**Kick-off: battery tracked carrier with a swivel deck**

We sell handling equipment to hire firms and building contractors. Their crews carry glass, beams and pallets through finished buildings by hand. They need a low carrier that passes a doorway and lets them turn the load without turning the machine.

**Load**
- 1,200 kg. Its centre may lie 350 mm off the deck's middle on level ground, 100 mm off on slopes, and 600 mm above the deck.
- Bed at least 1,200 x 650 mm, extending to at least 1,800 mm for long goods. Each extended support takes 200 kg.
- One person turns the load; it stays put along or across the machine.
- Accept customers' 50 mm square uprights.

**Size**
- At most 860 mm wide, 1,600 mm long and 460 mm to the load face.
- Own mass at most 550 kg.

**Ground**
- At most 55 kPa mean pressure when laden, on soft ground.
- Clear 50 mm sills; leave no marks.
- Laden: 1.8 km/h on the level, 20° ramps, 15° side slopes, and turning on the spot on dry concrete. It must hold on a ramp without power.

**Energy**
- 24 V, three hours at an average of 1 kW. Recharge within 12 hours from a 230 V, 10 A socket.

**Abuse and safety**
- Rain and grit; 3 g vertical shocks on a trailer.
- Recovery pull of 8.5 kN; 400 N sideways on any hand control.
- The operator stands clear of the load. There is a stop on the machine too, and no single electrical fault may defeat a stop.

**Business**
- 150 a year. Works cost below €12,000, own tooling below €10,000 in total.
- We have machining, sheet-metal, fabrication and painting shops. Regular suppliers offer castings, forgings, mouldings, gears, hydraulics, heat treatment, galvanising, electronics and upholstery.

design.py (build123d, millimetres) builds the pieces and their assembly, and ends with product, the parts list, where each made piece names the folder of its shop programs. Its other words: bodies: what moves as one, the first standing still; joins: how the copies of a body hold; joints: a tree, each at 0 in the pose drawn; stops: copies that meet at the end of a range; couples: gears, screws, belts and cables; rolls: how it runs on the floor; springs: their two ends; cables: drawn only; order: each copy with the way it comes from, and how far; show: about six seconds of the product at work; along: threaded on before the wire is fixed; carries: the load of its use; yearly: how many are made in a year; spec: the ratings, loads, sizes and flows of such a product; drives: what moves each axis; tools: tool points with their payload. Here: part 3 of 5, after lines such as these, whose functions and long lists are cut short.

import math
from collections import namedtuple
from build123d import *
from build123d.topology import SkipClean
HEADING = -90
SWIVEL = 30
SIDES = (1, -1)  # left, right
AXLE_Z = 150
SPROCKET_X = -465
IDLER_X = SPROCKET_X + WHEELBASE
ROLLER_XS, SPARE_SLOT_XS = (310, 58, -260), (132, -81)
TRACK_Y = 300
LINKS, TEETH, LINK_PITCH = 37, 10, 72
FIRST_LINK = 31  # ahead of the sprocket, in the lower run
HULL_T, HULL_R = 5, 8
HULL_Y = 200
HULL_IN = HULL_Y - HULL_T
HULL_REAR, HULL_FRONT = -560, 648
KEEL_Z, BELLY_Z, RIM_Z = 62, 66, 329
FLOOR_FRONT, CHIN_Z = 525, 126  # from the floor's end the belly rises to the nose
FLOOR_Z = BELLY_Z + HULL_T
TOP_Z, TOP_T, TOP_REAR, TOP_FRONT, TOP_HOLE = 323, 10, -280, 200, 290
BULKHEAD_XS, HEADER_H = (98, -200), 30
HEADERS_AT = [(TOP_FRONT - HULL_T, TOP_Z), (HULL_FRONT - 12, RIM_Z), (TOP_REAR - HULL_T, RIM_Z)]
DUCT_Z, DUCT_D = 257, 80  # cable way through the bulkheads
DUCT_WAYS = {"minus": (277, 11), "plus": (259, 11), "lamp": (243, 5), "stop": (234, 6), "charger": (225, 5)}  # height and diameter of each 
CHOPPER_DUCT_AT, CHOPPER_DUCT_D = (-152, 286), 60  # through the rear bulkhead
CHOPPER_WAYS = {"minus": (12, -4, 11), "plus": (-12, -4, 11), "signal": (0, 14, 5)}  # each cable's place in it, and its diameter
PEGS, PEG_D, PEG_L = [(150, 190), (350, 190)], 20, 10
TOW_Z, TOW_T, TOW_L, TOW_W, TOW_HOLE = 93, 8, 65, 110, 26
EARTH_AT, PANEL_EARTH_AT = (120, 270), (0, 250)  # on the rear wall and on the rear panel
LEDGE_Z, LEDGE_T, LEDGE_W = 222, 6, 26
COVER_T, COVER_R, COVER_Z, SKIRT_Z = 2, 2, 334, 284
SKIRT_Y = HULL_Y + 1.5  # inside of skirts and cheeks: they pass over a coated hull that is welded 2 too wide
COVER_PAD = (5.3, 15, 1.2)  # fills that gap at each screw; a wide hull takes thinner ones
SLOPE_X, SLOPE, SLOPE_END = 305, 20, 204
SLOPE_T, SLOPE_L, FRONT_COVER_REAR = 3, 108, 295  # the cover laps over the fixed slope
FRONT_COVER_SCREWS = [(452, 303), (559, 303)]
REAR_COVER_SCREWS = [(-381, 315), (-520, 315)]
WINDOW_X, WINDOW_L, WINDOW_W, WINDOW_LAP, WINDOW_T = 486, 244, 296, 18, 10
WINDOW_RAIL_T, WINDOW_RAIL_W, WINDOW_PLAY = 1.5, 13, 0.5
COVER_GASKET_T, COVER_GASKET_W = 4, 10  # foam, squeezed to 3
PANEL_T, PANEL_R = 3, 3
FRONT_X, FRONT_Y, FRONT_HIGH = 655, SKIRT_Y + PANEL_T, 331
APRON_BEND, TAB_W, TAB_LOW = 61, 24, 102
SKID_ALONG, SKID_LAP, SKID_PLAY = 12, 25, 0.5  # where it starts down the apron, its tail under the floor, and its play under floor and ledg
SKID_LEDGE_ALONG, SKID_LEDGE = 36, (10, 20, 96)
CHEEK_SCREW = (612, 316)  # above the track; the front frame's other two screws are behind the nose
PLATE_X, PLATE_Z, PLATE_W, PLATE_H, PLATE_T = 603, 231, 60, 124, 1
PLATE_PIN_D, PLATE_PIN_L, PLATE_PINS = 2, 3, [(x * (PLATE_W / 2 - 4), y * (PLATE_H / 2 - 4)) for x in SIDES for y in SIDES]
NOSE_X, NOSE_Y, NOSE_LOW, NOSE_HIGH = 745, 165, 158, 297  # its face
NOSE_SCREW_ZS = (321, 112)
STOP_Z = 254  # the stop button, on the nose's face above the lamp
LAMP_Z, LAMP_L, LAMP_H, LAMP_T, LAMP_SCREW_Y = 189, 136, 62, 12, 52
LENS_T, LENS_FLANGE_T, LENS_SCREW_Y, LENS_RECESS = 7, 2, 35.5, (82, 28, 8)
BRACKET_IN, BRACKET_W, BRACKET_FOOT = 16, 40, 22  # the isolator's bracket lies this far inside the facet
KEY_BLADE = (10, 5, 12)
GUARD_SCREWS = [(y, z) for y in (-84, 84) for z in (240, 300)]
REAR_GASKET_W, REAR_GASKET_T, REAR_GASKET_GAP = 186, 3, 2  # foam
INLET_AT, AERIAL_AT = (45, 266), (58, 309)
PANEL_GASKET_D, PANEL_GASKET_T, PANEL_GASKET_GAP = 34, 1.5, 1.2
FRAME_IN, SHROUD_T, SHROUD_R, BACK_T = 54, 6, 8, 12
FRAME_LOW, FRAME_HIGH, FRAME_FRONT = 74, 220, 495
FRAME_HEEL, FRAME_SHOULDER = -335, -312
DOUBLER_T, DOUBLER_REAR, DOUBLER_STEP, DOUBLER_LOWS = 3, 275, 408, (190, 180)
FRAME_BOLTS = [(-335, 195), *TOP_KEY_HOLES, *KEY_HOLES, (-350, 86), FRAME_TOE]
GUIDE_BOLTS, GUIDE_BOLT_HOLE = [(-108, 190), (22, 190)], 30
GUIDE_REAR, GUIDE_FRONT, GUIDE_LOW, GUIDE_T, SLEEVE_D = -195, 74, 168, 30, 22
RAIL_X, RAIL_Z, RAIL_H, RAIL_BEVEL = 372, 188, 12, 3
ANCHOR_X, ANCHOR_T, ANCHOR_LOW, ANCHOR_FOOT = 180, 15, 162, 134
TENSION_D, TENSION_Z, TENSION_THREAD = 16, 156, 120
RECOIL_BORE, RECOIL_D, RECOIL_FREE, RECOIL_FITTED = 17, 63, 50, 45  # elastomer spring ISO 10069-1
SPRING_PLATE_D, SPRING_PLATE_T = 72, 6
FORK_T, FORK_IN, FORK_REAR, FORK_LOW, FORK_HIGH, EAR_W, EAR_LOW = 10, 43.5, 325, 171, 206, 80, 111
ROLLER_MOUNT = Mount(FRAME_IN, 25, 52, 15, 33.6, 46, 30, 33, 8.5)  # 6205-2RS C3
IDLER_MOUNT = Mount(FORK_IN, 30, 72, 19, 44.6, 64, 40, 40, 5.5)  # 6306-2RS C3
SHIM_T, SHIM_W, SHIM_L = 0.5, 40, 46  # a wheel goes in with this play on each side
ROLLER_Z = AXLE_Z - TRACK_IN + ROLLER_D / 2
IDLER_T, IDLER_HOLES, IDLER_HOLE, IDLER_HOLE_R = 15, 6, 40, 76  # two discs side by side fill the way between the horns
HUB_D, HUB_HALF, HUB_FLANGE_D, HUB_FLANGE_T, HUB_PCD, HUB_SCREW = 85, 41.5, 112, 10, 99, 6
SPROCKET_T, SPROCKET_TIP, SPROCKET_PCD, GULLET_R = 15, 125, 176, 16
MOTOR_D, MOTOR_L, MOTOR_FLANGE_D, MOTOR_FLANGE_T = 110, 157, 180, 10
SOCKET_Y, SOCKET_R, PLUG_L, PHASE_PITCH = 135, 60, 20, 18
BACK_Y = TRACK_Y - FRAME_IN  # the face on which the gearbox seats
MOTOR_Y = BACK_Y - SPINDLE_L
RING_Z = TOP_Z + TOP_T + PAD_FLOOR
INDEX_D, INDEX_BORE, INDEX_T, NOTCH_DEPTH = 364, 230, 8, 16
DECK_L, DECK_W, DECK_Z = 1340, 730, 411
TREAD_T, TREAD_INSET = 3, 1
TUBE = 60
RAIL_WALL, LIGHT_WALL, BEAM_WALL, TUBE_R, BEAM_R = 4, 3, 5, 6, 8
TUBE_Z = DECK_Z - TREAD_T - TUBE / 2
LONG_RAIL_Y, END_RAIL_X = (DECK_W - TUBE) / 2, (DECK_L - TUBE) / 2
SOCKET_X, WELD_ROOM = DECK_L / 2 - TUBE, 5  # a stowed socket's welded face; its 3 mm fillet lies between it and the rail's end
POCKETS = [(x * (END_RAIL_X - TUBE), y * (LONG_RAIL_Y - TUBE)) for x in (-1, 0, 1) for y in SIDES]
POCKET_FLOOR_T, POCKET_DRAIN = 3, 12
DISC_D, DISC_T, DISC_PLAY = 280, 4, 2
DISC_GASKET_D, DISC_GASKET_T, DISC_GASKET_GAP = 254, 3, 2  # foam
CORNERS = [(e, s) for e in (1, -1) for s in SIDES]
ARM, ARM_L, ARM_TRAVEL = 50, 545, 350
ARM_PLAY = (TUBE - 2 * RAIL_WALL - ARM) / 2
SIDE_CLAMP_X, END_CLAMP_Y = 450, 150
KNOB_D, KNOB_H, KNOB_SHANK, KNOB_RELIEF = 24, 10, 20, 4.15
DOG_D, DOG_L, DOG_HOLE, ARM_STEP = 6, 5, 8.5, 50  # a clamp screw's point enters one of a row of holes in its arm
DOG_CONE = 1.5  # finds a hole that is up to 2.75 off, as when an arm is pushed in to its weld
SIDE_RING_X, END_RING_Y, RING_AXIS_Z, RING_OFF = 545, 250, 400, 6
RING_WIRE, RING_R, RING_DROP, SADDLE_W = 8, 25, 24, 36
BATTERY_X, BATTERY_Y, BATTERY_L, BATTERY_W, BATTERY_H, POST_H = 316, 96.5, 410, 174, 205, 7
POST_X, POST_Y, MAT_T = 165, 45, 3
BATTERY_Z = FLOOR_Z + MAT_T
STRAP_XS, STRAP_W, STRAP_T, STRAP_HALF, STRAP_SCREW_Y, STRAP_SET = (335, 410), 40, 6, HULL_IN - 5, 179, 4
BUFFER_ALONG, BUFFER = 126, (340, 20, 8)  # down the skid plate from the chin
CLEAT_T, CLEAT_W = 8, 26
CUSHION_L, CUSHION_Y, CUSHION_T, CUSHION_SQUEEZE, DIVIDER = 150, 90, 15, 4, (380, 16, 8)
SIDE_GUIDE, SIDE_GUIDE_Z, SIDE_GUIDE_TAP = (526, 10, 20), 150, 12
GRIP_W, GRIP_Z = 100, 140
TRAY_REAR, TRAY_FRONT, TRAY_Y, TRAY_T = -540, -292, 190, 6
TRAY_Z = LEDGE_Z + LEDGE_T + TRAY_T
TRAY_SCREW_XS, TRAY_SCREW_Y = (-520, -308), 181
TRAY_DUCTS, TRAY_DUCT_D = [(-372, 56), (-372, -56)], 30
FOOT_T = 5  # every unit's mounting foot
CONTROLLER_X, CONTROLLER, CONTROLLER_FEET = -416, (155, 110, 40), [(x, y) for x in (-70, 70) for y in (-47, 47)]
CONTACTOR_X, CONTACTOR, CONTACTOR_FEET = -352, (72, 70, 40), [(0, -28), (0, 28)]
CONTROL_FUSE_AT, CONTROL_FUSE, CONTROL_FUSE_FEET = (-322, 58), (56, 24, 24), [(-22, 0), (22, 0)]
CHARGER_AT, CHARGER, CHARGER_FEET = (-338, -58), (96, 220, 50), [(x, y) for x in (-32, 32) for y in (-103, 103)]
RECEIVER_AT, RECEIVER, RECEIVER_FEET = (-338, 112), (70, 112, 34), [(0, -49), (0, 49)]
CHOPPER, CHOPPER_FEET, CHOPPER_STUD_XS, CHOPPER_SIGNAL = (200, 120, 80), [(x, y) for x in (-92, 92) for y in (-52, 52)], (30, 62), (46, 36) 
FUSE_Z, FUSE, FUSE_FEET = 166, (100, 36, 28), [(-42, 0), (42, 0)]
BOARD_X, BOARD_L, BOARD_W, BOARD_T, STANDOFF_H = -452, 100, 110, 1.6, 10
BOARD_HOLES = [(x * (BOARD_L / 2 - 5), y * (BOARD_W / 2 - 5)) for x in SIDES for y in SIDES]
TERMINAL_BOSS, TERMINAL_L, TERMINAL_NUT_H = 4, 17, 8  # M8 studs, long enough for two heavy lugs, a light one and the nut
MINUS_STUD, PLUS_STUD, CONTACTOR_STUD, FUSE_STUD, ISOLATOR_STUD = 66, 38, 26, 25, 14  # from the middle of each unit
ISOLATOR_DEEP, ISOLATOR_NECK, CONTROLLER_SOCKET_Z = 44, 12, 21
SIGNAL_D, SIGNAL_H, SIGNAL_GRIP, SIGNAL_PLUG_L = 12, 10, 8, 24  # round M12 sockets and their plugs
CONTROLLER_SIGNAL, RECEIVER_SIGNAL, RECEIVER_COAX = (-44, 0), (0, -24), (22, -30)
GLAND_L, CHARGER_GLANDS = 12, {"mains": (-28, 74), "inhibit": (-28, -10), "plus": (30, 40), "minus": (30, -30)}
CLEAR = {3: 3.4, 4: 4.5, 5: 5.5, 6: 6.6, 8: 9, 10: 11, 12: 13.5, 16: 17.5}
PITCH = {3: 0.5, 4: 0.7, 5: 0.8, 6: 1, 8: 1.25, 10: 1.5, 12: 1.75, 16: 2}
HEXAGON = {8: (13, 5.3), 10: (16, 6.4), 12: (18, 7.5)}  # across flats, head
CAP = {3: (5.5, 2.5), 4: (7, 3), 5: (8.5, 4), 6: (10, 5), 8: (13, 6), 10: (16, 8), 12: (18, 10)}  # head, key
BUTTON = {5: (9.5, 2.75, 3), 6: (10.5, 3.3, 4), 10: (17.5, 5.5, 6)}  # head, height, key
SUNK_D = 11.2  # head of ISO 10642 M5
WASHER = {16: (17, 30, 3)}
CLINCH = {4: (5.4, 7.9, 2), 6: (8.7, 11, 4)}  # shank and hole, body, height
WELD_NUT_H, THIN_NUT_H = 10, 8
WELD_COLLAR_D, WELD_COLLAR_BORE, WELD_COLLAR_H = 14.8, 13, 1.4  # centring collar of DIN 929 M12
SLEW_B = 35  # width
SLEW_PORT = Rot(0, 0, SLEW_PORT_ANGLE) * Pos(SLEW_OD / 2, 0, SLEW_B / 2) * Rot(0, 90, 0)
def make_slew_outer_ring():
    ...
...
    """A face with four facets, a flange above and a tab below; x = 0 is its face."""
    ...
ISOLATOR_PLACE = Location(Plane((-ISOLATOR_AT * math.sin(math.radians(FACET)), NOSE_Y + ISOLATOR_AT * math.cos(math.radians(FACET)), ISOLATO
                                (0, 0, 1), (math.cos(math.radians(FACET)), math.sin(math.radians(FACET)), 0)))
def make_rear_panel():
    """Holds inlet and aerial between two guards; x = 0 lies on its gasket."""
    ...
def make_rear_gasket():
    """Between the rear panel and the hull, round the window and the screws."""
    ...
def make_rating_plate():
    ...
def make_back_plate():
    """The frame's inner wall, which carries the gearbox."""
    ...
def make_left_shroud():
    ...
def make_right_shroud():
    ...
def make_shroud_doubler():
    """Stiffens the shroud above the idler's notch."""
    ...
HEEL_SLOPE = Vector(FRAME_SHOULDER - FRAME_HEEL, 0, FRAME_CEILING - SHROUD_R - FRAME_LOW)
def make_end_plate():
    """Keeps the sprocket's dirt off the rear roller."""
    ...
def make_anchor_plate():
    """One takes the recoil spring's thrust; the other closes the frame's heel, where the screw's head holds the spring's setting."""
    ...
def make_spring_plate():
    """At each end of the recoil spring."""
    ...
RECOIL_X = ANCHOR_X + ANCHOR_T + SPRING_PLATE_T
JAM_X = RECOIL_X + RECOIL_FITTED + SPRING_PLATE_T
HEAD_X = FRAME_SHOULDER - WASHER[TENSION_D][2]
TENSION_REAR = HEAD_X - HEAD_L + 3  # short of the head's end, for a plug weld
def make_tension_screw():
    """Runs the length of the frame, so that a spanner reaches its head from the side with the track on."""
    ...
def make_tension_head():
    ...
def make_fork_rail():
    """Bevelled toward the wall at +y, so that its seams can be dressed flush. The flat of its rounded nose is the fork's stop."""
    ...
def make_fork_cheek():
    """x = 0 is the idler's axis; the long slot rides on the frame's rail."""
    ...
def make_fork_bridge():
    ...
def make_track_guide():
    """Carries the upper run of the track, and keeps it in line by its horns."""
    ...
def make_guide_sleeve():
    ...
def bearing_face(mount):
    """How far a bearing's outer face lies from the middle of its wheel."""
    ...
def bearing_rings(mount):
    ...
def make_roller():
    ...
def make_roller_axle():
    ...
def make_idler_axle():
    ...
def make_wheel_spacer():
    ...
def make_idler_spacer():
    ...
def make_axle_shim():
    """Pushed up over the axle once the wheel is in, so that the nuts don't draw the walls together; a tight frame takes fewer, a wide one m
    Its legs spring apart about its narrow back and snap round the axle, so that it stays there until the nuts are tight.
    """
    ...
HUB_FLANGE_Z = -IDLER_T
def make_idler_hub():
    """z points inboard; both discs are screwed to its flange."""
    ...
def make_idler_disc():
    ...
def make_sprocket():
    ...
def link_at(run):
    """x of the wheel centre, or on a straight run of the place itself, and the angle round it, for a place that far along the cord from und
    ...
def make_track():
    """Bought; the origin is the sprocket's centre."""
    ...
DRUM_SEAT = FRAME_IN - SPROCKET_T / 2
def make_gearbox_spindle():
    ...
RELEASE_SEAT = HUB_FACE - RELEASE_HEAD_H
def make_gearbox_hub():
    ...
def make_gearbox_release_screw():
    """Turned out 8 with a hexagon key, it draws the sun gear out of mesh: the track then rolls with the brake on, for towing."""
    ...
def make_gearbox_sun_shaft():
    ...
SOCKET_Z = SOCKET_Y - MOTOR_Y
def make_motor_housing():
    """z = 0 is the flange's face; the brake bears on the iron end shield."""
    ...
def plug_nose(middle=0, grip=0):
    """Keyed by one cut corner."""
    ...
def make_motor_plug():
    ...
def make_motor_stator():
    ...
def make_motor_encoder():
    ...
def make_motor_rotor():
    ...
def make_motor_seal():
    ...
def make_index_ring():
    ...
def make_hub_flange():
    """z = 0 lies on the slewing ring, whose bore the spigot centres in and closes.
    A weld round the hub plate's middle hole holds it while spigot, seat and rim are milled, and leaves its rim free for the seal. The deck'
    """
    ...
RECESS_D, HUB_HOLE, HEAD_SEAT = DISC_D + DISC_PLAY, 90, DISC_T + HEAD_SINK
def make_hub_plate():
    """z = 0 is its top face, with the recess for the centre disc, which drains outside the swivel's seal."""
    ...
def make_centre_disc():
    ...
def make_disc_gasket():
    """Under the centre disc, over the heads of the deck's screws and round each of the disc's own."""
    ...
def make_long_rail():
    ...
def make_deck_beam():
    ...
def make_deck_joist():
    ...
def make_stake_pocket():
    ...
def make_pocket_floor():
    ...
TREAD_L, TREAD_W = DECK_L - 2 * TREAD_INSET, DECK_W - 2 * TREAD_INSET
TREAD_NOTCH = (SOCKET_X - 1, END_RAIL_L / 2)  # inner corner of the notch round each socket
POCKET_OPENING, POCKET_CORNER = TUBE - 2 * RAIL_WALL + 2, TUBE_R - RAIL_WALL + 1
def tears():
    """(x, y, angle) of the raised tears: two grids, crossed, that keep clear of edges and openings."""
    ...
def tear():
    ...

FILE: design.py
def make_tread_plate():
    (nx, ny), bump = TREAD_NOTCH, tear()
    with BuildPart() as plate:
        with BuildSketch():
            Rectangle(TREAD_L, TREAD_W)
            with Locations(*[(e * (nx + TUBE), s * (ny + TUBE)) for e, s in CORNERS]):
                RectangleRounded(2 * TUBE, 2 * TUBE, POCKET_CORNER, mode=Mode.SUBTRACT)
            Circle(RECESS_D / 2, mode=Mode.SUBTRACT)
            with Locations(*POCKETS):
                RectangleRounded(POCKET_OPENING, POCKET_OPENING, POCKET_CORNER, mode=Mode.SUBTRACT)
        extrude(amount=TREAD_T)
    pattern = lambda z: [Location((x, y, z), (0, 0, angle)) * bump for x, y, angle in tears()]
    with SkipClean():
        return plate.part.fuse(*pattern(TREAD_T)).cut(*pattern(0))  # embossed from below


ARM_VENT, ARM_VENT_X, SOCKET_CORNER = 10, ARM_L - 15, 5  # vent for the zinc bath


ARM_HOLE_XS = [SIDE_CLAMP_X - (SOCKET_X - ARM_L) - out for out in range(0, ARM_TRAVEL + 1, ARM_STEP)]


def make_arm():
    """Pulls out of a long rail, or stands in a pocket as an upright. The wall at +y faces the clamp screw; its last hole is the full reach."""
    with BuildPart() as arm:
        extrude(box_section(ARM, LIGHT_WALL, TUBE_R, Plane.YZ), ARM_L)
        with BuildSketch(Plane.XZ):
            with Locations(*[(x, 0) for x in ARM_HOLE_XS]):
                Circle(DOG_HOLE / 2)
            with Locations((ARM_VENT_X, 0)):
                Circle(ARM_VENT / 2)
        extrude(amount=-ARM, mode=Mode.SUBTRACT)
    return arm.part


def make_arm_socket():
    with BuildPart() as socket:
        extrude(box_section(TUBE, LIGHT_WALL, SOCKET_CORNER), TUBE)
    return socket.part


def make_socket_floor():
    """Lies inside an arm's socket, flush with its foot, and carries an upright."""
    side = TUBE - 2 * LIGHT_WALL - 0.2
    with BuildPart() as floor:
        with BuildSketch():
            RectangleRounded(side, side, SOCKET_CORNER - LIGHT_WALL)
            Circle(POCKET_DRAIN / 2, mode=Mode.SUBTRACT)
        extrude(amount=POCKET_FLOOR_T)
    return floor.part


KNOB_TIP = -KNOB_SHANK - DOG_L
KNOB_POINT = [(DOG_D / 2 - DOG_CONE, KNOB_TIP), (DOG_D / 2, KNOB_TIP + DOG_CONE), (DOG_D / 2, -KNOB_SHANK), (4.9, -KNOB_SHANK), (6, 1.1 - KNOB_SHANK)]
KNOB_ROOT = 4.7


def make_clamp_screw():
    """M12, with a knurled head; its point locks the arm, and the shoulder behind the point takes up the arm's play."""
    with BuildPart() as screw:
        revolve(turned([(0, KNOB_TIP), *KNOB_POINT, (6, -KNOB_RELIEF), (KNOB_ROOT, -KNOB_RELIEF), (KNOB_ROOT, 0), (KNOB_D / 2, 0), (KNOB_D / 2, KNOB_H - 1.5), (KNOB_D / 2 - 1.5, KNOB_H), (0, KNOB_H)]), Axis.Z)
    return screw.part


def make_ring_saddle():
    """Bought with its ring; x is the ring's axis, y points away from the rail."""
    top = DECK_Z - RING_AXIS_Z
    with BuildPart() as saddle:
        with BuildSketch(Plane.YZ):
            add(outline([(-RING_OFF, -top), (RING_OFF + 2, -top + 2, 7), (RING_OFF + 2, top, 5), (-RING_OFF, top)]))
            Circle(RING_WIRE / 2 + 0.3, mode=Mode.SUBTRACT)
        extrude(amount=SADDLE_W / 2, both=True)
    return saddle.part


def make_lashing_ring():
    with BuildPart() as ring:
        with BuildLine(Plane.XZ) as path:
            FilletPolyline((-RING_R, -RING_DROP), (-RING_R, 0), (RING_R, 0), (RING_R, -RING_DROP), radius=RING_R - SADDLE_W / 2 - 0.5)
            ThreePointArc((RING_R, -RING_DROP), (0, -RING_DROP - RING_R), (-RING_R, -RING_DROP))
        with BuildSketch(Plane.XY.offset(-RING_DROP)):
            with Locations((-RING_R, 0)):
                Circle(RING_WIRE / 2)
        sweep(path=path.wire())
    return ring.part


# ---------------------------------------------------------------- electrics
def make_battery_mat():
    with BuildPart() as mat:
        with BuildSketch():
            RectangleRounded(BATTERY_L, BATTERY_W - 14, 10)
        extrude(amount=MAT_T)
    return mat.part


def make_battery_rail():
    """Keeps the batteries apart, so that the cables pass between them."""
    with BuildPart() as rail:
        Box(*DIVIDER, align=FROM_ZERO)
    return rail.part


def make_battery_guide():
    """On each wall, it leads a battery in and keeps it from sliding; the front frame is screwed to its end, x = 0."""
    with BuildPart() as guide:
        Box(*SIDE_GUIDE, align=(Align.MAX, Align.CENTER, Align.CENTER))
        with Locations(Rot(0, 90, 0)):
            Hole(5 / 2, SIDE_GUIDE_TAP)  # tapped M5
            Hole((5 - PITCH[5]) / 2, SIDE_GUIDE_TAP + 3)
    return guide.part


def make_battery_stop():
    """Stands on the skid plate and leans toward the batteries; it comes away with the front frame when they are changed."""
    with BuildPart() as stop:
        Box(*BUFFER, align=(Align.CENTER, Align.MIN, Align.MIN))
    return stop.part


STRAP_SPAN = STRAP_XS[1] - STRAP_XS[0]
CLEAT_TAPS = [(e * STRAP_SPAN / 2, STRAP_SCREW_Y - HULL_IN) for e in SIDES]


def make_strap_cleat():
    """Just above the batteries; y = 0 is the edge that is welded to the hull's side."""
    with BuildPart() as cleat:
        with BuildSketch():
            Rectangle(STRAP_SPAN + STRAP_W + 10, CLEAT_W, align=(Align.CENTER, Align.MAX))
            with Locations(*CLEAT_TAPS):
                Circle(6 / 2, mode=Mode.SUBTRACT)  # tapped M6
        extrude(amount=CLEAT_T)
    return cleat.part


def make_strap_pad():
    """Thick enough to press on a battery that is 2 higher or lower."""
    with BuildPart() as pad:
        with BuildSketch():
            RectangleRounded(STRAP_W, CUSHION_L, 4)
        extrude(amount=CUSHION_T)
    return pad.part


def make_battery_strap():
    """Presses a pad onto each battery. It is screwed down onto the cleats through slots, which take up the scatter of the hull's width."""
    with BuildPart() as strap:
        with BuildSketch():
            RectangleRounded(STRAP_W, 2 * STRAP_HALF, 6)
            with GridLocations(0, 2 * STRAP_SCREW_Y, 1, 2):
                SlotCenterToCenter(STRAP_SET, CLEAR[6], rotation=90, mode=Mode.SUBTRACT)
        extrude(amount=STRAP_T)
    return strap.part


def make_tray():
    """Spreads the controllers' heat into the hull."""
    with BuildPart() as tray:
        with BuildSketch():
            with Locations(((TRAY_REAR + TRAY_FRONT) / 2, 0)):
                RectangleRounded(TRAY_FRONT - TRAY_REAR, 2 * TRAY_Y, 6)
            for places, d in (([(x, s * TRAY_SCREW_Y) for x in TRAY_SCREW_XS for s in SIDES], CLEAR[6]), (TRAY_DUCTS, TRAY_DUCT_D), (TRAY_TAPS, 4), (BOARD_TAPS, 3)):
                with Locations(*places):
                    Circle(d / 2, mode=Mode.SUBTRACT)
        extrude(amount=TRAY_T)
    return tray.part


def make_relay_board():
    with BuildPart() as board:
        with BuildSketch():
            Rectangle(BOARD_L, BOARD_W)
            with Locations(*BOARD_HOLES):
                Circle(3.2 / 2, mode=Mode.SUBTRACT)
        extrude(amount=BOARD_T)
    return board.part

def make_battery():
    with BuildPart() as battery:
        with BuildSketch():
            RectangleRounded(BATTERY_L - 4, BATTERY_W - 4, 8)
        extrude(amount=BATTERY_H - 25)
        with BuildSketch(Plane.XY.offset(BATTERY_H - 25)):
            RectangleRounded(BATTERY_L, BATTERY_W, 10)
        extrude(amount=25)
        with Locations(*[(POST_X, s * POST_Y, BATTERY_H + POST_H) for s in SIDES]):
            Cylinder(10, POST_H, align=TO_ZERO)
            Hole(8 / 2, 16)
        for e in SIDES:  # a grip in each end, with a lip for the fingers
            grip = [(0, 0), (30, 0), (30, 50), (10, 50), (10, 30), (0, 30)]
            extrude(outline([(e * (BATTERY_L / 2 - deep), GRIP_Z + z) for deep, z in grip], Plane.XZ), GRIP_W / 2, both=True, mode=Mode.SUBTRACT)
    return battery.part


HEAVY_LUG, LIGHT_LUG = (2.5, 12.4, 38), (1, 5, 26)  # palm's thickness, barrel's diameter and length from the stud
LUG_T, LUG_NECK = HEAVY_LUG[0], 14


def barrel_z(size):
    return size[1] / 2 + 0.2


def cable_lug(size):
    palm, barrel, length = size
    with BuildPart() as lug:
        with BuildSketch():
            with Locations((5, 0)):
                SlotOverall(28, 17)
            Circle(8.4 / 2, mode=Mode.SUBTRACT)
        extrude(amount=palm)
        with BuildSketch(Plane.YZ.offset(LUG_NECK)):
            with Locations((0, barrel_z(size))):
                Circle(barrel / 2)
        extrude(amount=length - LUG_NECK)
    return lug.part


def make_terminal_cap():
    """Covers a terminal, and grips the hexagon of its nut or bolt."""
    with BuildPart() as cap:
        revolve(turned([(0, 2.5), (9.5, 2.5), (9.5, 0), (LUG_NECK - 1, 0), (LUG_NECK - 1, TERMINAL_L, 4), (0, TERMINAL_L)]), Axis.Z)
        with BuildSketch():
            RegularPolygon(HEXAGON[8][0] / 2 - 0.1, 6, major_radius=False)
        extrude(amount=TERMINAL_L - 2, mode=Mode.SUBTRACT)
    return cap.part


def terminal_stud():
    """M8 on a boss."""
    with BuildPart() as stud:
        Cylinder(8, TERMINAL_BOSS, align=FROM_ZERO)
        Cylinder(8 / 2, TERMINAL_BOSS + TERMINAL_L, align=FROM_ZERO)
    return stud.part


def signal_socket(length=SIGNAL_H):
    """M12 x 1, with a key beside its pins."""
    with BuildPart() as socket:
        Cylinder(SIGNAL_D / 2, length, align=FROM_ZERO)
        with BuildSketch(Plane.XY.offset(length)):
            Circle(SIGNAL_D / 2 - 1.5)
            with Locations((SIGNAL_D / 2 - 1.5, 0)):
                Rectangle(2, 1.5, mode=Mode.SUBTRACT)
        extrude(amount=-6, mode=Mode.SUBTRACT)
    return socket.part


def make_signal_plug():
    r = SIGNAL_D / 2
    with BuildPart() as plug:
        revolve(turned([(r, 0), (r + 1.5, 0), (r + 1.5, 14), (r - 1, SIGNAL_PLUG_L), (0, SIGNAL_PLUG_L), (0, SIGNAL_GRIP), (r, SIGNAL_GRIP)]), Axis.Z)
    return plug.part


def footed_unit(size, feet, stud_xs=()):
    """A bought case on a foot plate, with a recess down to each M4 screw and its terminals on top."""
    stud = terminal_stud()
    with BuildPart() as unit:
        with BuildSketch():
            RectangleRounded(size[0], size[1], 5)
        extrude(amount=size[2])
        chamfer(unit.edges().group_by(Axis.Z)[-1], 1.5)
        with Locations(*[(x, y, FOOT_T) for x, y in feet]):
            Box(18, 18, size[2], align=FROM_ZERO, mode=Mode.SUBTRACT)
            Hole(CLEAR[4] / 2)
        for x in stud_xs:
            add(Pos(x, 0, size[2]) * stud)
    return unit.part


CONTROLLER_SOCKET = Pos(CONTROLLER[0] / 2, 0, CONTROLLER_SOCKET_Z) * Rot(90, 0, 0)


def make_controller():
    """The motor's phases and encoder plug into its front face."""
    case, socket = footed_unit(CONTROLLER, CONTROLLER_FEET, (MINUS_STUD, PLUS_STUD)), signal_socket()
    with BuildPart() as controller:
        add(case)
        add(Pos(*CONTROLLER_SIGNAL, CONTROLLER[2]) * socket)
        with BuildSketch(Plane(CONTROLLER_SOCKET * Plane.YZ.location)):
            add(plug_nose())
        extrude(amount=-5, mode=Mode.SUBTRACT)
    return controller.part


def make_contactor():
    return footed_unit(CONTACTOR, CONTACTOR_FEET, (CONTACTOR_STUD, -CONTACTOR_STUD))


def make_brake_chopper():
    """Takes the motors' braking current when the batteries are too full or too cold to take it."""
    case, socket = footed_unit(CHOPPER, CHOPPER_FEET, CHOPPER_STUD_XS), signal_socket()
    with BuildPart() as chopper:
        add(case)
        add(Pos(*CHOPPER_SIGNAL, CHOPPER[2]) * socket)
    return chopper.part


def make_charger():
    """Its four leads leave through glands."""
    case, gland = footed_unit(CHARGER, CHARGER_FEET), hexagon(15, GLAND_L)
    with BuildPart() as charger:
        add(case)
        with Locations(*[(x, y, CHARGER[2]) for x, y in CHARGER_GLANDS.values()]):
            add(gland)
    return charger.part


def make_receiver():
    case, socket = footed_unit(RECEIVER, RECEIVER_FEET), signal_socket()
    with BuildPart() as receiver:
        add(case)
        add(Pos(*RECEIVER_SIGNAL, RECEIVER[2]) * socket)
        with Locations((*RECEIVER_COAX, RECEIVER[2])):
            Cylinder(4, GLAND_L, align=FROM_ZERO)  # the aerial's socket
    return receiver.part


def make_fuse_holder():
    case = footed_unit(FUSE, FUSE_FEET, (FUSE_STUD, -FUSE_STUD))
    with BuildPart() as holder:
        add(case)
        with Locations((FUSE_STUD, FUSE[1] / 2, FUSE[2] / 2)):
            Box(10, TERMINAL_BOSS, 10, align=(Align.CENTER, Align.MIN, Align.CENTER))  # screw terminal of the charger's fuse
    return holder.part


def make_control_fuse():
    return footed_unit(CONTROL_FUSE, CONTROL_FUSE_FEET)


def make_lamp_bezel():
    l, h, socket = LAMP_L / 2, LAMP_H / 2, signal_socket(COVER_T + SIGNAL_H)
    with BuildPart() as bezel:
        extrude(outline([(-l - 12, 0, 18), (-l + 26, -h, 18), (l - 26, -h, 18), (l + 12, 0, 18), (l - 26, h, 18), (-l + 26, h, 18)]), LAMP_T)
        chamfer(bezel.edges().group_by(Axis.Z)[-1], 2.5)
        with BuildSketch(Plane.XY.offset(LAMP_T)):
            RectangleRounded(*LENS_RECESS)
        extrude(amount=-LENS_T, mode=Mode.SUBTRACT)
        with Locations(*[(s * LAMP_SCREW_Y, 0) for s in SIDES]):
            Hole(CLEAR[6] / 2)
        with Locations(*[(s * LENS_SCREW_Y, 0) for s in SIDES]):
            Hole(3 / 2)  # tapped M3
        add(Rot(180, 0, 0) * socket)
    return bezel.part


def make_lamp_lens():
    with BuildPart() as lens:
        with BuildSketch(Plane.XY.offset(LAMP_T - LENS_T)):
            RectangleRounded(62, 21, 3)
        extrude(amount=LENS_T)
        fillet(lens.edges().group_by(Axis.Z)[-1], 2.5)
        with BuildSketch(Plane.XY.offset(LAMP_T - LENS_T)):
            SlotCenterToCenter(2 * LENS_SCREW_Y, 10)  # an ear for each screw
            with GridLocations(2 * LENS_SCREW_Y, 0, 2, 1):
                Circle(CLEAR[3] / 2, mode=Mode.SUBTRACT)
        extrude(amount=LENS_FLANGE_T)
    return lens.part


def make_isolator():
    """Goes through its bracket from behind; z = 0 is the bracket's outer face."""
    stud, (length, width, deep) = terminal_stud(), KEY_BLADE
    with BuildPart() as switch:
        revolve(turned([(0, -ISOLATOR_DEEP), (23, -ISOLATOR_DEEP), (23, -PANEL_T), (11, -PANEL_T), (11, ISOLATOR_NECK), (0, ISOLATOR_NECK)]), Axis.Z)
        with Locations((0, 0, ISOLATOR_NECK)):
            Box(length + 0.2, width + 0.2, deep + 1, align=TO_ZERO, mode=Mode.SUBTRACT)  # the key's way; its quarter turn and bayonet are left out
        for s in SIDES:
            add(Pos(s * ISOLATOR_STUD, 0, -ISOLATOR_DEEP) * Rot(180, 0, 0) * stud)
    return switch.part


def make_isolator_key():
    """It comes out only when switched off, and the nose comes off only with the key out: the fuses behind it are then dead."""
    hub = BRACKET_IN - ISOLATOR_NECK + 22
    with BuildPart() as key:
        Box(*KEY_BLADE, align=TO_ZERO)
        Cylinder(9, hub, align=FROM_ZERO)
        with Locations((0, 0, hub)):
            Box(19, 6, 8, align=FROM_ZERO)  # the grip
    return key.part


def make_mains_inlet():
    with BuildPart() as inlet:
        revolve(turned([(0, -28), (10, -28), (10, -14), (11, -14), (11, PANEL_GASKET_GAP), (17, PANEL_GASKET_GAP), (17, 4), (15, 4), (15, 20), (11, 20), (11, 6), (0, 6)]), Axis.Z)
    return inlet.part


def make_aerial():
    with BuildPart() as aerial:
        revolve(turned([(0, -14), (6, -14), (6, 0), (10, 0), (10, 14), (5, 34), (4, 125, 3), (0, 125)]), Axis.Z)
    return aerial.part


def grommet(hole, panel):
    r = hole / 2
    with BuildPart() as ring:
        revolve(turned([(r - 3, -2), (r + 2, -2), (r + 2, 0), (r, 0), (r, panel), (r + 2, panel), (r + 2, panel + 2), (r - 3, panel + 2)]), Axis.Z)
    return ring.part


def split_grommet(hole, ways):
    """With a gripping hole (x, y, diameter) for each cable."""
    with BuildPart() as plate:
        add(grommet(hole, HULL_T))
        Cylinder(hole / 2 - 1, HULL_T, align=FROM_ZERO)
        for x, y, d in ways:
            with Locations((x, y)):
                Hole(d / 2)
    return plate.part


def make_bulkhead_grommet():
    return split_grommet(DUCT_D, [(0, z - DUCT_Z, d) for z, d in DUCT_WAYS.values()])


def make_chopper_grommet():
    return split_grommet(CHOPPER_DUCT_D, CHOPPER_WAYS.values())


# ---------------------------------------------------------------- standard parts
def hexagon(flats, high):
    """A hexagon with both ends chamfered, standing on z = 0."""
    corner, cut = flats / math.sqrt(3) + 0.1, flats * 0.05
    with BuildPart() as part:
        with BuildSketch():
            RegularPolygon(flats / 2, 6, major_radius=False)
        extrude(amount=high)
        revolve(turned([(0, 0), (flats / 2 - 0.1, 0), (corner, cut), (corner, high - cut), (flats / 2 - 0.1, high), (0, high)]), Axis.Z, mode=Mode.INTERSECT)
    return part.part


def shank(d, length):
    return [(0, -length), (d / 2 - 0.5, -length), (d / 2, 0.5 - length)]


def hex_bolt(d, length):
    with BuildPart() as bolt:
        add(hexagon(*HEXAGON[d]))
        revolve(turned(shank(d, length) + [(d / 2, 0), (0, 0)]), Axis.Z)
    return bolt.part


def socket_screw(profile, key, top, depth):
    with BuildPart() as screw:
        revolve(turned(profile + [(0, top)]), Axis.Z)
        with BuildSketch(Plane.XY.offset(top)):
            RegularPolygon(key / 2, 6, major_radius=False)
        extrude(amount=-depth, mode=Mode.SUBTRACT)
    return screw.part


def cap_screw(d, length):
    head, key = CAP[d]
    return socket_screw(shank(d, length) + [(d / 2, 0), (head / 2, 0), (head / 2, 0.9 * d), (head / 2 - 0.1 * d, d)], key, d, 0.55 * d)


def button_screw(d, length):
    head, high, key = BUTTON[d]
    return socket_screw(shank(d, length) + [(d / 2, 0), (head / 2, 0), (head / 2, 0.15 * high), (0.41 * head, 0.65 * high, 0.3 * head), (0.65 * key, high)], key, high, 0.6 * high)


def sunk_screw(length):
    return socket_screw(shank(5, length) + [(2.5, 2.5 - SUNK_D / 2), (SUNK_D / 2, 0)], 3, 0, 2)


def nut(d, flats, high, collar=0):
    with BuildPart() as part:
        add(hexagon(flats, high))
        if collar:
            with Locations((0, 0, high)):
                Cone(0.47 * flats, 0.4 * flats, collar, align=FROM_ZERO)  # holds the nylon insert
        Hole(d / 2)
    return part.part


def make_weld_nut():
    """DIN 929 M12; its collar centres it in the rail's hole."""
    with BuildPart() as part:
        add(nut(12, 19, WELD_NUT_H))
        with Locations((0, 0, -WELD_COLLAR_H)):
            add(plain_ring(WELD_COLLAR_BORE, WELD_COLLAR_D, WELD_COLLAR_H))
    return part.part


def make_flange_nut():
    """DIN 6923 M8, serrated."""
    with BuildPart() as part:
        add(hexagon(HEXAGON[8][0], TERMINAL_NUT_H))
        revolve(turned([(0, 0), (8.95, 0), (8.95, 1.2), (6, 2.4), (0, 2.4)]), Axis.Z)
        Hole(8 / 2)
    return part.part


def make_plate_pin():
    """ISO 8746, with a round head; its grooves stand proud of the hole."""
    r = PLATE_PIN_D / 2 + 0.02
    with BuildPart() as pin:
        revolve(turned([(0, -PLATE_PIN_L), (r - 0.2, -PLATE_PIN_L), (r, 0.3 - PLATE_PIN_L), (r, 0), (1.8, 0), (1.8, 1.3, 1.2), (0, 1.3)]), Axis.Z)
    return pin.part


def clinch_nut(d):
    shank_d, body, high = CLINCH[d]
    with BuildPart() as part:
        Cylinder(body / 2, high, align=FROM_ZERO)
        Cylinder(shank_d / 2, 0.9, align=TO_ZERO)
        Hole(d / 2)
    return part.part


def plain_ring(bore, outside, high):
    with BuildPart() as ring:
        Cylinder(outside / 2, high, align=FROM_ZERO)
        Hole(bore / 2)
    return ring.part


def make_standoff():
    with BuildPart() as standoff:
        add(hexagon(5.5, STANDOFF_H))
        Cylinder(3 / 2, 6, align=TO_ZERO)
        with Locations((0, 0, STANDOFF_H)):
            Hole(3 / 2, 7)
    return standoff.part


# ---------------------------------------------------------------- places
CHASSIS = Rot(0, 0, HEADING)
DECK = CHASSIS * Rot(0, 0, SWIVEL)


def at(x, y, z, axis=(0, 0, 1), across=None, frame=CHASSIS):
    """A place on the chassis, or in another frame, with the piece's z along axis and its x along across."""
    return frame * Location(Plane((x, y, z), across or ((0, 1, 0) if axis[0] else (1, 0, 0)), axis))


def on_deck(x, y, z, axis=(0, 0, 1), across=None):
    return at(x, y, z, axis, across, DECK)


def outboard(side, x, y, z, way=1):
    """On an axle at y from the middle of the machine, pointing outboard, or inboard with way -1."""
    return at(x, side * y, z, (0, side * way, 0))


def upright(side, y, thickness, x=0):
    """A plate drawn in side view, whose inboard face lies at y."""
    return at(x, side * y + thickness * (side > 0), 0, (0, -1, 0))


def sprocket_turn(side):
    """Puts a gullet under each link."""
    return Rot(0, 0, side * (90 - link_at(FIRST_LINK - LINK_PITCH)[1]))


FORWARD, BACKWARD, DOWN = (1, 0, 0), (-1, 0, 0), (0, 0, -1)
# Wheels: three rollers and the idler on the left, then on the right. Each is (side, x, z, mount).
WHEELS = [(s, x, z, mount) for s in SIDES for x, z, mount in [*[(x, ROLLER_Z, ROLLER_MOUNT) for x in ROLLER_XS], (IDLER_X, AXLE_Z, IDLER_MOUNT)]]
ROLLERS, IDLERS = [w for w in WHEELS if w[1] != IDLER_X], [w for w in WHEELS if w[1] == IDLER_X]


def wheel_ends(wheels, distance):
    """The outboard and the inboard end of each wheel, each pointing away from its middle."""
    return [outboard(s, x, TRACK_Y + end * distance(mount, end), z, end) for s, x, z, mount in wheels for end in SIDES]


def bearing_seat(mount, end):
    return bearing_face(mount) - mount.width


def spacer_seat(mount, end):
    return bearing_face(mount)


def wall_outside(mount, end):
    return mount.inside + (FORK_T if mount == IDLER_MOUNT else SHROUD_T if end > 0 else BACK_T)


def rail_places(side_x, end_y, off, z, end_off=None):
    """Places on the rails' outer faces, z pointing out: four on the long rails, four on the end rails."""
    return ([on_deck(e * side_x, s * (DECK_W / 2 + off), z, (0, s, 0), (-s, 0, 0)) for e, s in CORNERS]
            + [on_deck(e * (DECK_L / 2 + (end_off or off)), s * end_y, z, (e, 0, 0), (0, e, 0)) for e, s in CORNERS])


GEARBOXES = [outboard(s, SPROCKET_X, BACK_Y, AXLE_Z) for s in SIDES]
HUBS = [place * sprocket_turn(s) for place, s in zip(GEARBOXES, SIDES)]
MOTORS = [outboard(s, SPROCKET_X, MOTOR_Y, AXLE_Z) for s in SIDES]
BRAKES = [place * Pos(0, 0, -MOTOR_L) * Rot(0, 180, 0) for place in MOTORS]
IDLER_HUBS = [outboard(s, x, TRACK_Y, z, -1) for s, x, z, _ in IDLERS]
ARM_Y, ARM_Z = LONG_RAIL_Y - ARM_PLAY, TUBE_Z - ARM_PLAY  # an arm lies on its rail's floor, pressed to the inner wall
CLAMP_NUTS = rail_places(SIDE_CLAMP_X, END_CLAMP_Y, 0, ARM_Z)
CLAMPS = rail_places(SIDE_CLAMP_X, END_CLAMP_Y, KNOB_SHANK - RAIL_WALL - 2 * ARM_PLAY, ARM_Z, WELD_NUT_H)  # those of the empty end rails are screwed home
RINGS = [place * Rot(90, 0, 0) * Rot(0, 180, 0) for place in rail_places(SIDE_RING_X, END_RING_Y, RING_OFF, RING_AXIS_Z)]
ARM_SOCKETS = [on_deck(e * END_RAIL_X, s * ARM_Y, DECK_Z - TUBE - 0.5) for e, s in CORNERS]
SLOPE_FOOT = at(TOP_FRONT, 0, DIP_Z) * Rot(0, -SLOPE, 0) * Pos(SLOPE_T * math.tan(math.radians(SLOPE)), 0, 0)
SKIRT_HOLES, CHEEK_HOLES = ([outboard(s, x, SKIRT_Y, z) for s in SIDES for x, z in screws] for screws in (FRONT_COVER_SCREWS + REAR_COVER_SCREWS, [CHEEK_SCREW]))
RATING_PLATE = outboard(-1, PLATE_X, FRONT_Y, PLATE_Z)
APRON = at(FRONT_X, 0, CHIN_Z, DOWN, (0, -1, 0)) * Rot(-APRON_BEND, 0, 0)  # z runs down it, y into the hull
PANEL_X = HULL_REAR - REAR_GASKET_GAP - PANEL_T
ISOLATOR = at(NOSE_X, 0, 0) * ISOLATOR_PLACE * Pos(0, 0, -BRACKET_IN)
STOP_BUTTON = at(NOSE_X, 0, STOP_Z, FORWARD)
INLET, AERIAL = (at(PANEL_X, y, z, BACKWARD) for y, z in (INLET_AT, AERIAL_AT))
BEHIND_PANEL = Pos(0, 0, -PANEL_T) * Rot(180, 0, 0)
EARTHS = [at(HULL_REAR + HULL_T, *EARTH_AT, FORWARD, (0, -1, 0)), at(PANEL_X + PANEL_T, *PANEL_EARTH_AT, FORWARD, (0, 0, 1))]
BOARD_Z = TRAY_Z + STANDOFF_H
RING_TOP, DISC_Z = RING_Z + SLEW_B, DECK_Z - TREAD_T + DISC_GASKET_GAP
CONTROLLERS = [at(CONTROLLER_X, s * SOCKET_Y, TRAY_Z) for s in SIDES]
CONTACTOR_FOOT, CONTROL_FUSE_FOOT, FUSE_FOOT = at(CONTACTOR_X, 0, TRAY_Z), at(*CONTROL_FUSE_AT, TRAY_Z), at(FRONT_X, 0, FUSE_Z, FORWARD)
CHARGER_FOOT, RECEIVER_FOOT, LAMP_FOOT = at(*CHARGER_AT, FLOOR_Z), at(*RECEIVER_AT, FLOOR_Z), at(NOSE_X, 0, LAMP_Z, FORWARD)
CHOPPER_FOOT = at(0, 0, FLOOR_Z, across=(0, -1, 0))
SIGNAL_PLUGS = [place * Pos(0, 0, SIGNAL_H - SIGNAL_GRIP) for place in (*[foot * Pos(*CONTROLLER_SIGNAL, CONTROLLER[2]) for foot in CONTROLLERS],
                                                                       RECEIVER_FOOT * Pos(*RECEIVER_SIGNAL, RECEIVER[2]), LAMP_FOOT * Pos(0, 0, -COVER_T) * Rot(180, 0, 0),
                                                                       CHOPPER_FOOT * Pos(*CHOPPER_SIGNAL, CHOPPER[2]))]


def post(battery, side):
    return at(BATTERY_X + POST_X, battery * BATTERY_Y + side * POST_Y, BATTERY_Z + BATTERY_H + POST_H)


def stud(foot, x, top):
    return foot * Pos(x, 0, top + TERMINAL_BOSS)


# Terminals: each one's seat, and its lugs from the lowest up, as (name, size, angle)
POSTS = [(post(1, 1), [("battery plus", HEAVY_LUG, 0)]), (post(1, -1), [("left link", HEAVY_LUG, -90)]),
         (post(-1, 1), [("right link", HEAVY_LUG, 90)]), (post(-1, -1), [("battery minus", HEAVY_LUG, 0)])]
FUSE_STUDS = [(stud(FUSE_FOOT, -FUSE_STUD, FUSE[2]), [("fuse out", HEAVY_LUG, 180)]), (stud(FUSE_FOOT, FUSE_STUD, FUSE[2]), [("fuse in", HEAVY_LUG, 0)])]
ISOLATOR_STUDS = [(stud(ISOLATOR * Rot(180, 0, 0), s * ISOLATOR_STUD, ISOLATOR_DEEP), [(name, HEAVY_LUG, angle)]) for s, name, angle in ((-1, "isolator out", 180), (1, "isolator in", 90))]
TRAY_STUDS = [(stud(CONTACTOR_FOOT, CONTACTOR_STUD, CONTACTOR[2]), [("live", HEAVY_LUG, 0), ("control plus", LIGHT_LUG, 90)]),
              (stud(CONTACTOR_FOOT, -CONTACTOR_STUD, CONTACTOR[2]), [("left feed", HEAVY_LUG, 90), ("right feed", HEAVY_LUG, -90), ("precharge", LIGHT_LUG, 180)]),
              (stud(CONTROLLERS[0], PLUS_STUD, CONTROLLER[2]), [("left plus", HEAVY_LUG, -90)]),
              (stud(CONTROLLERS[1], PLUS_STUD, CONTROLLER[2]), [("right plus", HEAVY_LUG, 90), ("plus to chopper", HEAVY_LUG, -50)]),
              (stud(CONTROLLERS[0], MINUS_STUD, CONTROLLER[2]), [("return", HEAVY_LUG, 0), ("left minus", HEAVY_LUG, -90), ("control minus", LIGHT_LUG, 135)]),
              (stud(CONTROLLERS[1], MINUS_STUD, CONTROLLER[2]), [("right minus", HEAVY_LUG, 90), ("minus to chopper", HEAVY_LUG, -30), ("charger minus", LIGHT_LUG, 30)])]
CHOPPER_STUDS = [(stud(CHOPPER_FOOT, x, CHOPPER[2]), [(f"chopper {pole}", HEAVY_LUG, -90)]) for x, pole in zip(CHOPPER_STUD_XS, ("minus", "plus"))]
TERMINALS = POSTS + FUSE_STUDS + ISOLATOR_STUDS + TRAY_STUDS + CHOPPER_STUDS
LUGS = {name: (seat * Pos(0, 0, k * LUG_T) * Rot(0, 0, angle), size) for seat, lugs in TERMINALS for k, (name, size, angle) in enumerate(lugs)}
HEAVY_LUGS, LIGHT_LUGS = ([name for name, (_, size) in LUGS.items() if size == kind] for kind in (HEAVY_LUG, LIGHT_LUG))
TERMINAL_TOPS = [seat * Pos(0, 0, sum(size[0] for _, size, _ in lugs)) for seat, lugs in TERMINALS]

if __name__ == "__main__":
    hull_side, header, boss, peg, ledge = make_hull_side(), make_header(), make_frame_boss(), make_frame_peg(), make_ledge()
    back_plate, end_plate, anchor, rail, cheek, bridge = make_back_plate(), make_end_plate(), make_anchor_plate(), make_fork_rail(), make_fork_cheek(), make_fork_bridge()
    tension_screw, tension_head, spring_plate, recoil_spring = make_tension_screw(), make_tension_head(), make_spring_plate(), plain_ring(RECOIL_BORE, RECOIL_D, RECOIL_FREE)
    guide, sleeve, track, sprocket = make_track_guide(), make_guide_sleeve(), make_track(), make_sprocket()
    roller, roller_axle, idler_axle, idler_hub, idler_disc, spacer = make_roller(), make_roller_axle(), make_idler_axle(), make_idler_hub(), make_idler_disc(), make_wheel_spacer()
    (inner_race, outer_race), (idler_inner_race, idler_outer_race), idler_spacer, shim = bearing_rings(ROLLER_MOUNT), bearing_rings(IDLER_MOUNT), make_idler_spacer(), make_axle_shim()
    doubler, window_rail, skid_ledge, cover_pad = make_shroud_doubler(), make_window_rail(), make_skid_ledge(), plain_ring(*COVER_PAD)
    axle_washer, axle_nut, jam_nut = plain_ring(*WASHER[16]), nut(16, 24, 14.8, 4.8), nut(16, 24, THIN_NUT_H)
    spindle, drum, sun_shaft, release_screw, seal = make_gearbox_spindle(), make_gearbox_hub(), make_gearbox_sun_shaft(), make_gearbox_release_screw(), make_motor_seal()
    housing, stator, rotor, encoder, plug = make_motor_housing(), make_motor_stator(), make_motor_rotor(), make_motor_encoder(), make_motor_plug()
    brake_body, brake_plate, brake_rotor = make_brake_body(), make_brake_plate(), make_brake_rotor()
    long_rail, beam, joist, pocket, pocket_floor, socket_floor = make_long_rail(), make_deck_beam(), make_deck_joist(), make_stake_pocket(), make_pocket_floor(), make_socket_floor()
    arm, socket, clamp_screw, weld_nut, saddle, ring = make_arm(), make_arm_socket(), make_clamp_screw(), make_weld_nut(), make_ring_saddle(), make_lashing_ring()
    battery, battery_guide, mat, cleat, strap, pad = make_battery(), make_battery_guide(), make_battery_mat(), make_strap_cleat(), make_battery_strap(), make_strap_pad()
    heavy_lug, light_lug, terminal_nut, terminal_cap, signal_plug = cable_lug(HEAVY_LUG), cable_lug(LIGHT_LUG), make_flange_nut(), make_terminal_cap(), make_signal_plug()
    controller, standoff, earth_stud, tag_terminal, tag_sleeve = make_controller(), make_standoff(), make_earth_stud(), make_tag_terminal(), make_tag_sleeve()
    duct_grommet, tray_grommet, panel_nut, lock_nut = make_bulkhead_grommet(), grommet(TRAY_DUCT_D, TRAY_T), nut(22, 27, 5), nut(6, 10, 5.2, 1.8)
    panel_gasket, fuse_nut = plain_ring(22, PANEL_GASKET_D, PANEL_GASKET_T), clinch_nut(4)
    frame_screw, guide_bolt, sprocket_bolt, post_bolt = cap_screw(12, 30), hex_bolt(12, 120), hex_bolt(10, 25), hex_bolt(8, 12)
    gearbox_screw, motor_screw, brake_screw, hub_screw = cap_screw(10, 25), cap_screw(8, 25), cap_screw(5, 55), cap_screw(HUB_SCREW, 40)
    ring_screw, deck_screw, disc_screw = button_screw(10, 55), button_screw(10, 40), sunk_screw(12)
    cover_screw, nose_screw, lamp_screw, tray_screw = button_screw(5, 10), button_screw(6, 10), button_screw(6, 25), cap_screw(6, 12)
    unit_screw, board_screw, strap_screw = cap_screw(4, 10), cap_screw(3, 6), cap_screw(6, 12)
    panel_screw, lens_screw, plate_pin = button_screw(5, 12), cap_screw(3, 6), make_plate_pin()
    assembly = Compound(children=[
        at(0, 0, BELLY_Z) * make_hull_pan(),  # Hull pan-1
        *[upright(s, HULL_IN, HULL_T) * hull_side for s in SIDES],  # Hull side
        at(BULKHEAD_XS[0], 0, FLOOR_Z, FORWARD) * make_bulkhead(),  # Bulkhead-1
        at(BULKHEAD_XS[1], 0, FLOOR_Z, FORWARD) * make_rear_bulkhead(),  # Rear bulkhead-1
        *[at(x, 0, z, FORWARD) * header for x, z in HEADERS_AT],  # Header
        at(0, 0, TOP_Z) * make_top_plate(),  # Top plate-1
        SLOPE_FOOT * make_slope_plate(),  # Slope plate-1
        at(0, 0, TOP_Z + TOP_T) * make_ring_pad(),  # Ring pad-1
        *[outboard(s, x, HULL_Y, z) * boss for s in SIDES for x, z in FRAME_BOLTS],  # Frame boss
        *[outboard(s, x, HULL_Y, z) * peg for s in SIDES for x, z in PEGS],  # Frame peg
        *[at(sum(TRAY_SCREW_XS) / 2, s * HULL_IN, LEDGE_Z, across=(s, 0, 0)) * ledge for s in SIDES],  # Ledge
        *[APRON * Pos(-s * (HULL_IN - SKID_LEDGE[0] / 2), PANEL_T + HULL_T + SKID_PLAY, SKID_LEDGE_ALONG) * skid_ledge for s in SIDES],  # Skid ledge
        at(HULL_REAR, 0, TOW_Z) * make_tow_eye(),  # Tow eye-1
        at(HULL_REAR + HULL_T, TOW_T / 2, FLOOR_Z, (0, -1, 0)) * make_tow_gusset(),  # Tow gusset-1

        at(FRONT_X, 0, 0) * make_front_frame(),  # Front frame-1
        at(0, 0, SKID_Z) * make_skid_plate(),  # Skid plate-1
        at(FRONT_X, 0, 0) * make_nose_lug(),  # Nose lug-1
        at(FRONT_X - PANEL_T, 0, NOSE_SCREW_ZS[0], BACKWARD) * clinch_nut(6),  # Nose nut-1
        *[at(FRONT_X - PANEL_T, y, FUSE_Z, BACKWARD) * fuse_nut for y, _ in FUSE_FEET],  # Fuse nut
        at(0, 0, COVER_Z) * make_front_cover(),  # Front cover-1
        at(WINDOW_X, 0, COVER_Z - COVER_T - WINDOW_T) * make_window(),  # Window-1
        *[at(WINDOW_X, s * (PANE_W / 2 + WINDOW_PLAY), COVER_Z - COVER_T, across=(s, 0, 0)) * window_rail for s in SIDES],  # Window rail
        at(0, 0, COVER_Z) * make_rear_cover(),  # Rear cover-1
        at(0, 0, COVER_Z - COVER_T - COVER_GASKET_T) * make_cover_gasket(),  # Cover gasket-1
        at(NOSE_X, 0, 0) * make_nose(),  # Nose-1
        at(PANEL_X + PANEL_T, 0, 0) * make_rear_panel(),  # Rear panel-1
        at(PANEL_X + PANEL_T, 0, 0, FORWARD) * make_rear_gasket(),  # Rear gasket-1
        RATING_PLATE * make_rating_plate(),  # Rating plate-1
        *[RATING_PLATE * Pos(x, y, PLATE_T) * plate_pin for x, y in PLATE_PINS],  # Plate pin
        *[place * Pos(0, 0, COVER_T) * cover_screw for place in SKIRT_HOLES],  # Cover screw
        *[place * Pos(0, 0, PANEL_T) * cover_screw for place in CHEEK_HOLES],  # Cover screw
        *[place * Rot(180, 0, 0) * cover_pad for place in SKIRT_HOLES + CHEEK_HOLES],  # Cover pad
        *[at(FRONT_X, y, z, FORWARD) * panel_screw for y, z in FRONT_SCREWS],  # Panel screw
        *[at(PANEL_X, y, z, BACKWARD) * panel_screw for y, z in GUARD_SCREWS],  # Panel screw
        *[at(FRONT_X + COVER_T, 0, z, FORWARD) * nose_screw for z in NOSE_SCREW_ZS],  # Nose screw

        *[upright(s, BACK_Y - BACK_T, BACK_T) * back_plate for s in SIDES],  # Back plate
        at(0, TRACK_Y, 0) * make_left_shroud(),  # Left shroud-1
        at(0, -TRACK_Y, 0) * make_right_shroud(),  # Right shroud-1
        *[upright(s, TRACK_Y + FRAME_IN + SHROUD_T, DOUBLER_T) * doubler for s in SIDES],  # Shroud doubler
        *[at(FRAME_HEEL, s * (TRACK_Y + SHROUD_T / 4), FRAME_LOW, tuple(HEEL_SLOPE.cross(Vector(0, 1, 0))), tuple(HEEL_SLOPE)) * end_plate for s in SIDES],  # End plate
        *[at(x, s * TRACK_Y, TENSION_Z, FORWARD) * anchor for s in SIDES for x in (ANCHOR_X, FRAME_SHOULDER)],  # Anchor plate
        *[at(RAIL_X, s * (TRACK_Y + end * (FRAME_IN - FORK_T / 2)), RAIL_Z, (0, 0, s * end)) * rail for s in SIDES for end in SIDES],  # Fork rail
        *[upright(s, y, FORK_T, IDLER_X) * cheek for s in SIDES for y in (TRACK_Y + FORK_IN, TRACK_Y - FORK_IN - FORK_T)],  # Fork cheek
        *[at(FORK_REAR, s * TRACK_Y, TENSION_Z, FORWARD) * bridge for s in SIDES],  # Fork bridge
        *[at(TENSION_REAR, s * TRACK_Y, TENSION_Z, FORWARD) * tension_screw for s in SIDES],  # Tension screw
        *[at(HEAD_X, s * TRACK_Y, TENSION_Z, BACKWARD) * tension_head for s in SIDES],  # Tension head
        *[at(FRAME_SHOULDER, s * TRACK_Y, TENSION_Z, BACKWARD) * axle_washer for s in SIDES],  # Tension washer
        *[at(x - SPRING_PLATE_T, s * TRACK_Y, TENSION_Z, FORWARD) * spring_plate for s in SIDES for x in (RECOIL_X, JAM_X)],  # Spring plate
        *[at(RECOIL_X + (RECOIL_FITTED - RECOIL_FREE) / 2, s * TRACK_Y, TENSION_Z, FORWARD) * recoil_spring for s in SIDES],  # Recoil spring
        *[at(JAM_X + k * THIN_NUT_H, s * TRACK_Y, TENSION_Z, FORWARD) * jam_nut for s in SIDES for k in (0, 1)],  # Jam nut
        *[upright(s, TRACK_Y - GUIDE_T / 2, GUIDE_T) * guide for s in SIDES],  # Track guide
        *[outboard(s, x, TRACK_Y, z) * sleeve for s in SIDES for x, z in GUIDE_BOLTS],  # Guide sleeve
        *[outboard(s, x, TRACK_Y + FRAME_IN, z) * guide_bolt for s in SIDES for x, z in GUIDE_BOLTS],  # Guide bolt
        *[outboard(s, x, BACK_Y, z) * frame_screw for s in SIDES for x, z in FRAME_BOLTS],  # Frame screw

        *[outboard(s, x, TRACK_Y, z) * roller for s, x, z, _ in ROLLERS],  # Roller
        *[outboard(s, x, TRACK_Y, z) * roller_axle for s, x, z, _ in ROLLERS],  # Roller axle
        *[place * idler_axle for place in IDLER_HUBS],  # Idler axle
        *[place * idler_hub for place in IDLER_HUBS],  # Idler hub
        *[place * Pos(0, 0, z) * idler_disc for place in IDLER_HUBS for z in (HUB_FLANGE_Z, 0)],  # Idler disc
        *[place * Pos(x, y, IDLER_T) * hub_screw for place in IDLER_HUBS for x, y in HUB_HOLES],  # Hub screw
        *[place * inner_race for place in wheel_ends(ROLLERS, bearing_seat)],  # Bearing inner ring
        *[place * outer_race for place in wheel_ends(ROLLERS, bearing_seat)],  # Bearing outer ring
        *[place * spacer for place in wheel_ends(ROLLERS, spacer_seat)],  # Wheel spacer
        *[place * idler_inner_race for place in wheel_ends(IDLERS, bearing_seat)],  # Idler bearing inner ring
        *[place * idler_outer_race for place in wheel_ends(IDLERS, bearing_seat)],  # Idler bearing outer ring
        *[place * idler_spacer for place in wheel_ends(IDLERS, spacer_seat)],  # Idler spacer
        *[upright(s, TRACK_Y + end * (mount.inside - SHIM_T / 2) - SHIM_T / 2, SHIM_T, x) * Pos(0, z) * shim for s, x, z, mount in WHEELS for end in SIDES],  # Axle shim
        *[place * axle_washer for place in wheel_ends(WHEELS, wall_outside)],  # Axle washer
        *[place * Pos(0, 0, WASHER[16][2]) * axle_nut for place in wheel_ends(WHEELS, wall_outside)],  # Axle nut
        *[at(SPROCKET_X, s * TRACK_Y, AXLE_Z) * track for s in SIDES],  # Track

        *[place * spindle for place in GEARBOXES],  # Gearbox spindle
        *[place * drum for place in HUBS],  # Gearbox hub
        *[place * sun_shaft for place in GEARBOXES],  # Gearbox sun shaft
        *[place * Pos(0, 0, RELEASE_SEAT) * release_screw for place in HUBS],  # Gearbox release screw
        *[place * Pos(x, y, -BACK_T) * Rot(180, 0, 0) * gearbox_screw for place in GEARBOXES for x, y in SPINDLE_HOLES],  # Gearbox screw
        *[place * Pos(0, 0, DRUM_SEAT) * sprocket for place in HUBS],  # Sprocket
        *[place * Pos(x, y, DRUM_SEAT + SPROCKET_T) * sprocket_bolt for place in HUBS for x, y in SPROCKET_HOLES],  # Sprocket bolt
        *[place * housing for place in MOTORS],  # Motor housing
        *[place * stator for place in MOTORS],  # Motor stator
        *[place * rotor for place in MOTORS],  # Motor rotor
        *[place * encoder for place in MOTORS],  # Motor encoder
        *[place * Pos(SOCKET_R, 0, SOCKET_Z) * plug for place in MOTORS],  # Motor plug
        *[place * CONTROLLER_SOCKET * plug for place in CONTROLLERS],  # Motor plug
        *[place * Pos(x, y, -MOTOR_FLANGE_T) * Rot(180, 0, 0) * motor_screw for place in MOTORS for x, y in MOTOR_HOLES],  # Motor screw
        *[outboard(s, SPROCKET_X, HULL_Y, AXLE_Z) * seal for s in SIDES],  # Motor seal
        *[place * Rot(0, 0, -90) * brake_body for place in BRAKES],  # Brake body
        *[place * Rot(0, 0, -90) * brake_plate for place in BRAKES],  # Brake plate
        *[place * brake_rotor for place in BRAKES],  # Brake rotor
        *[place * Pos(-x, y, BRAKE_L) * brake_screw for place in BRAKES for x, y in BRAKE_HOLES],  # Brake screw

        at(0, 0, RING_Z) * make_slew_outer_ring(),  # Slewing outer ring-1
        on_deck(0, 0, RING_Z) * make_slew_inner_ring(),  # Slewing inner ring-1
        at(0, 0, RING_Z) * SLEW_PORT * make_grease_nipple(),  # Grease nipple-1
        at(0, 0, RING_TOP) * make_index_ring(),  # Index ring-1
        *[at(x, y, RING_TOP + INDEX_T) * ring_screw for x, y in OUTER_RING_HOLES],  # Ring screw
        on_deck(0, 0, RING_TOP) * make_hub_flange(),  # Hub flange-1
        on_deck(0, 0, DECK_Z - TREAD_T) * make_hub_plate(),  # Hub plate-1
        *[on_deck(x, y, DECK_Z - TREAD_T - HEAD_SEAT) * deck_screw for x, y in INNER_RING_HOLES],  # Deck screw
        on_deck(0, 0, RING_TOP + INDEX_T) * make_swivel_seal(),  # Swivel seal-1
        on_deck(0, 0, DISC_Z) * make_centre_disc(),  # Centre disc-1
        on_deck(0, 0, DISC_Z - DISC_T) * make_disc_gasket(),  # Disc gasket-1
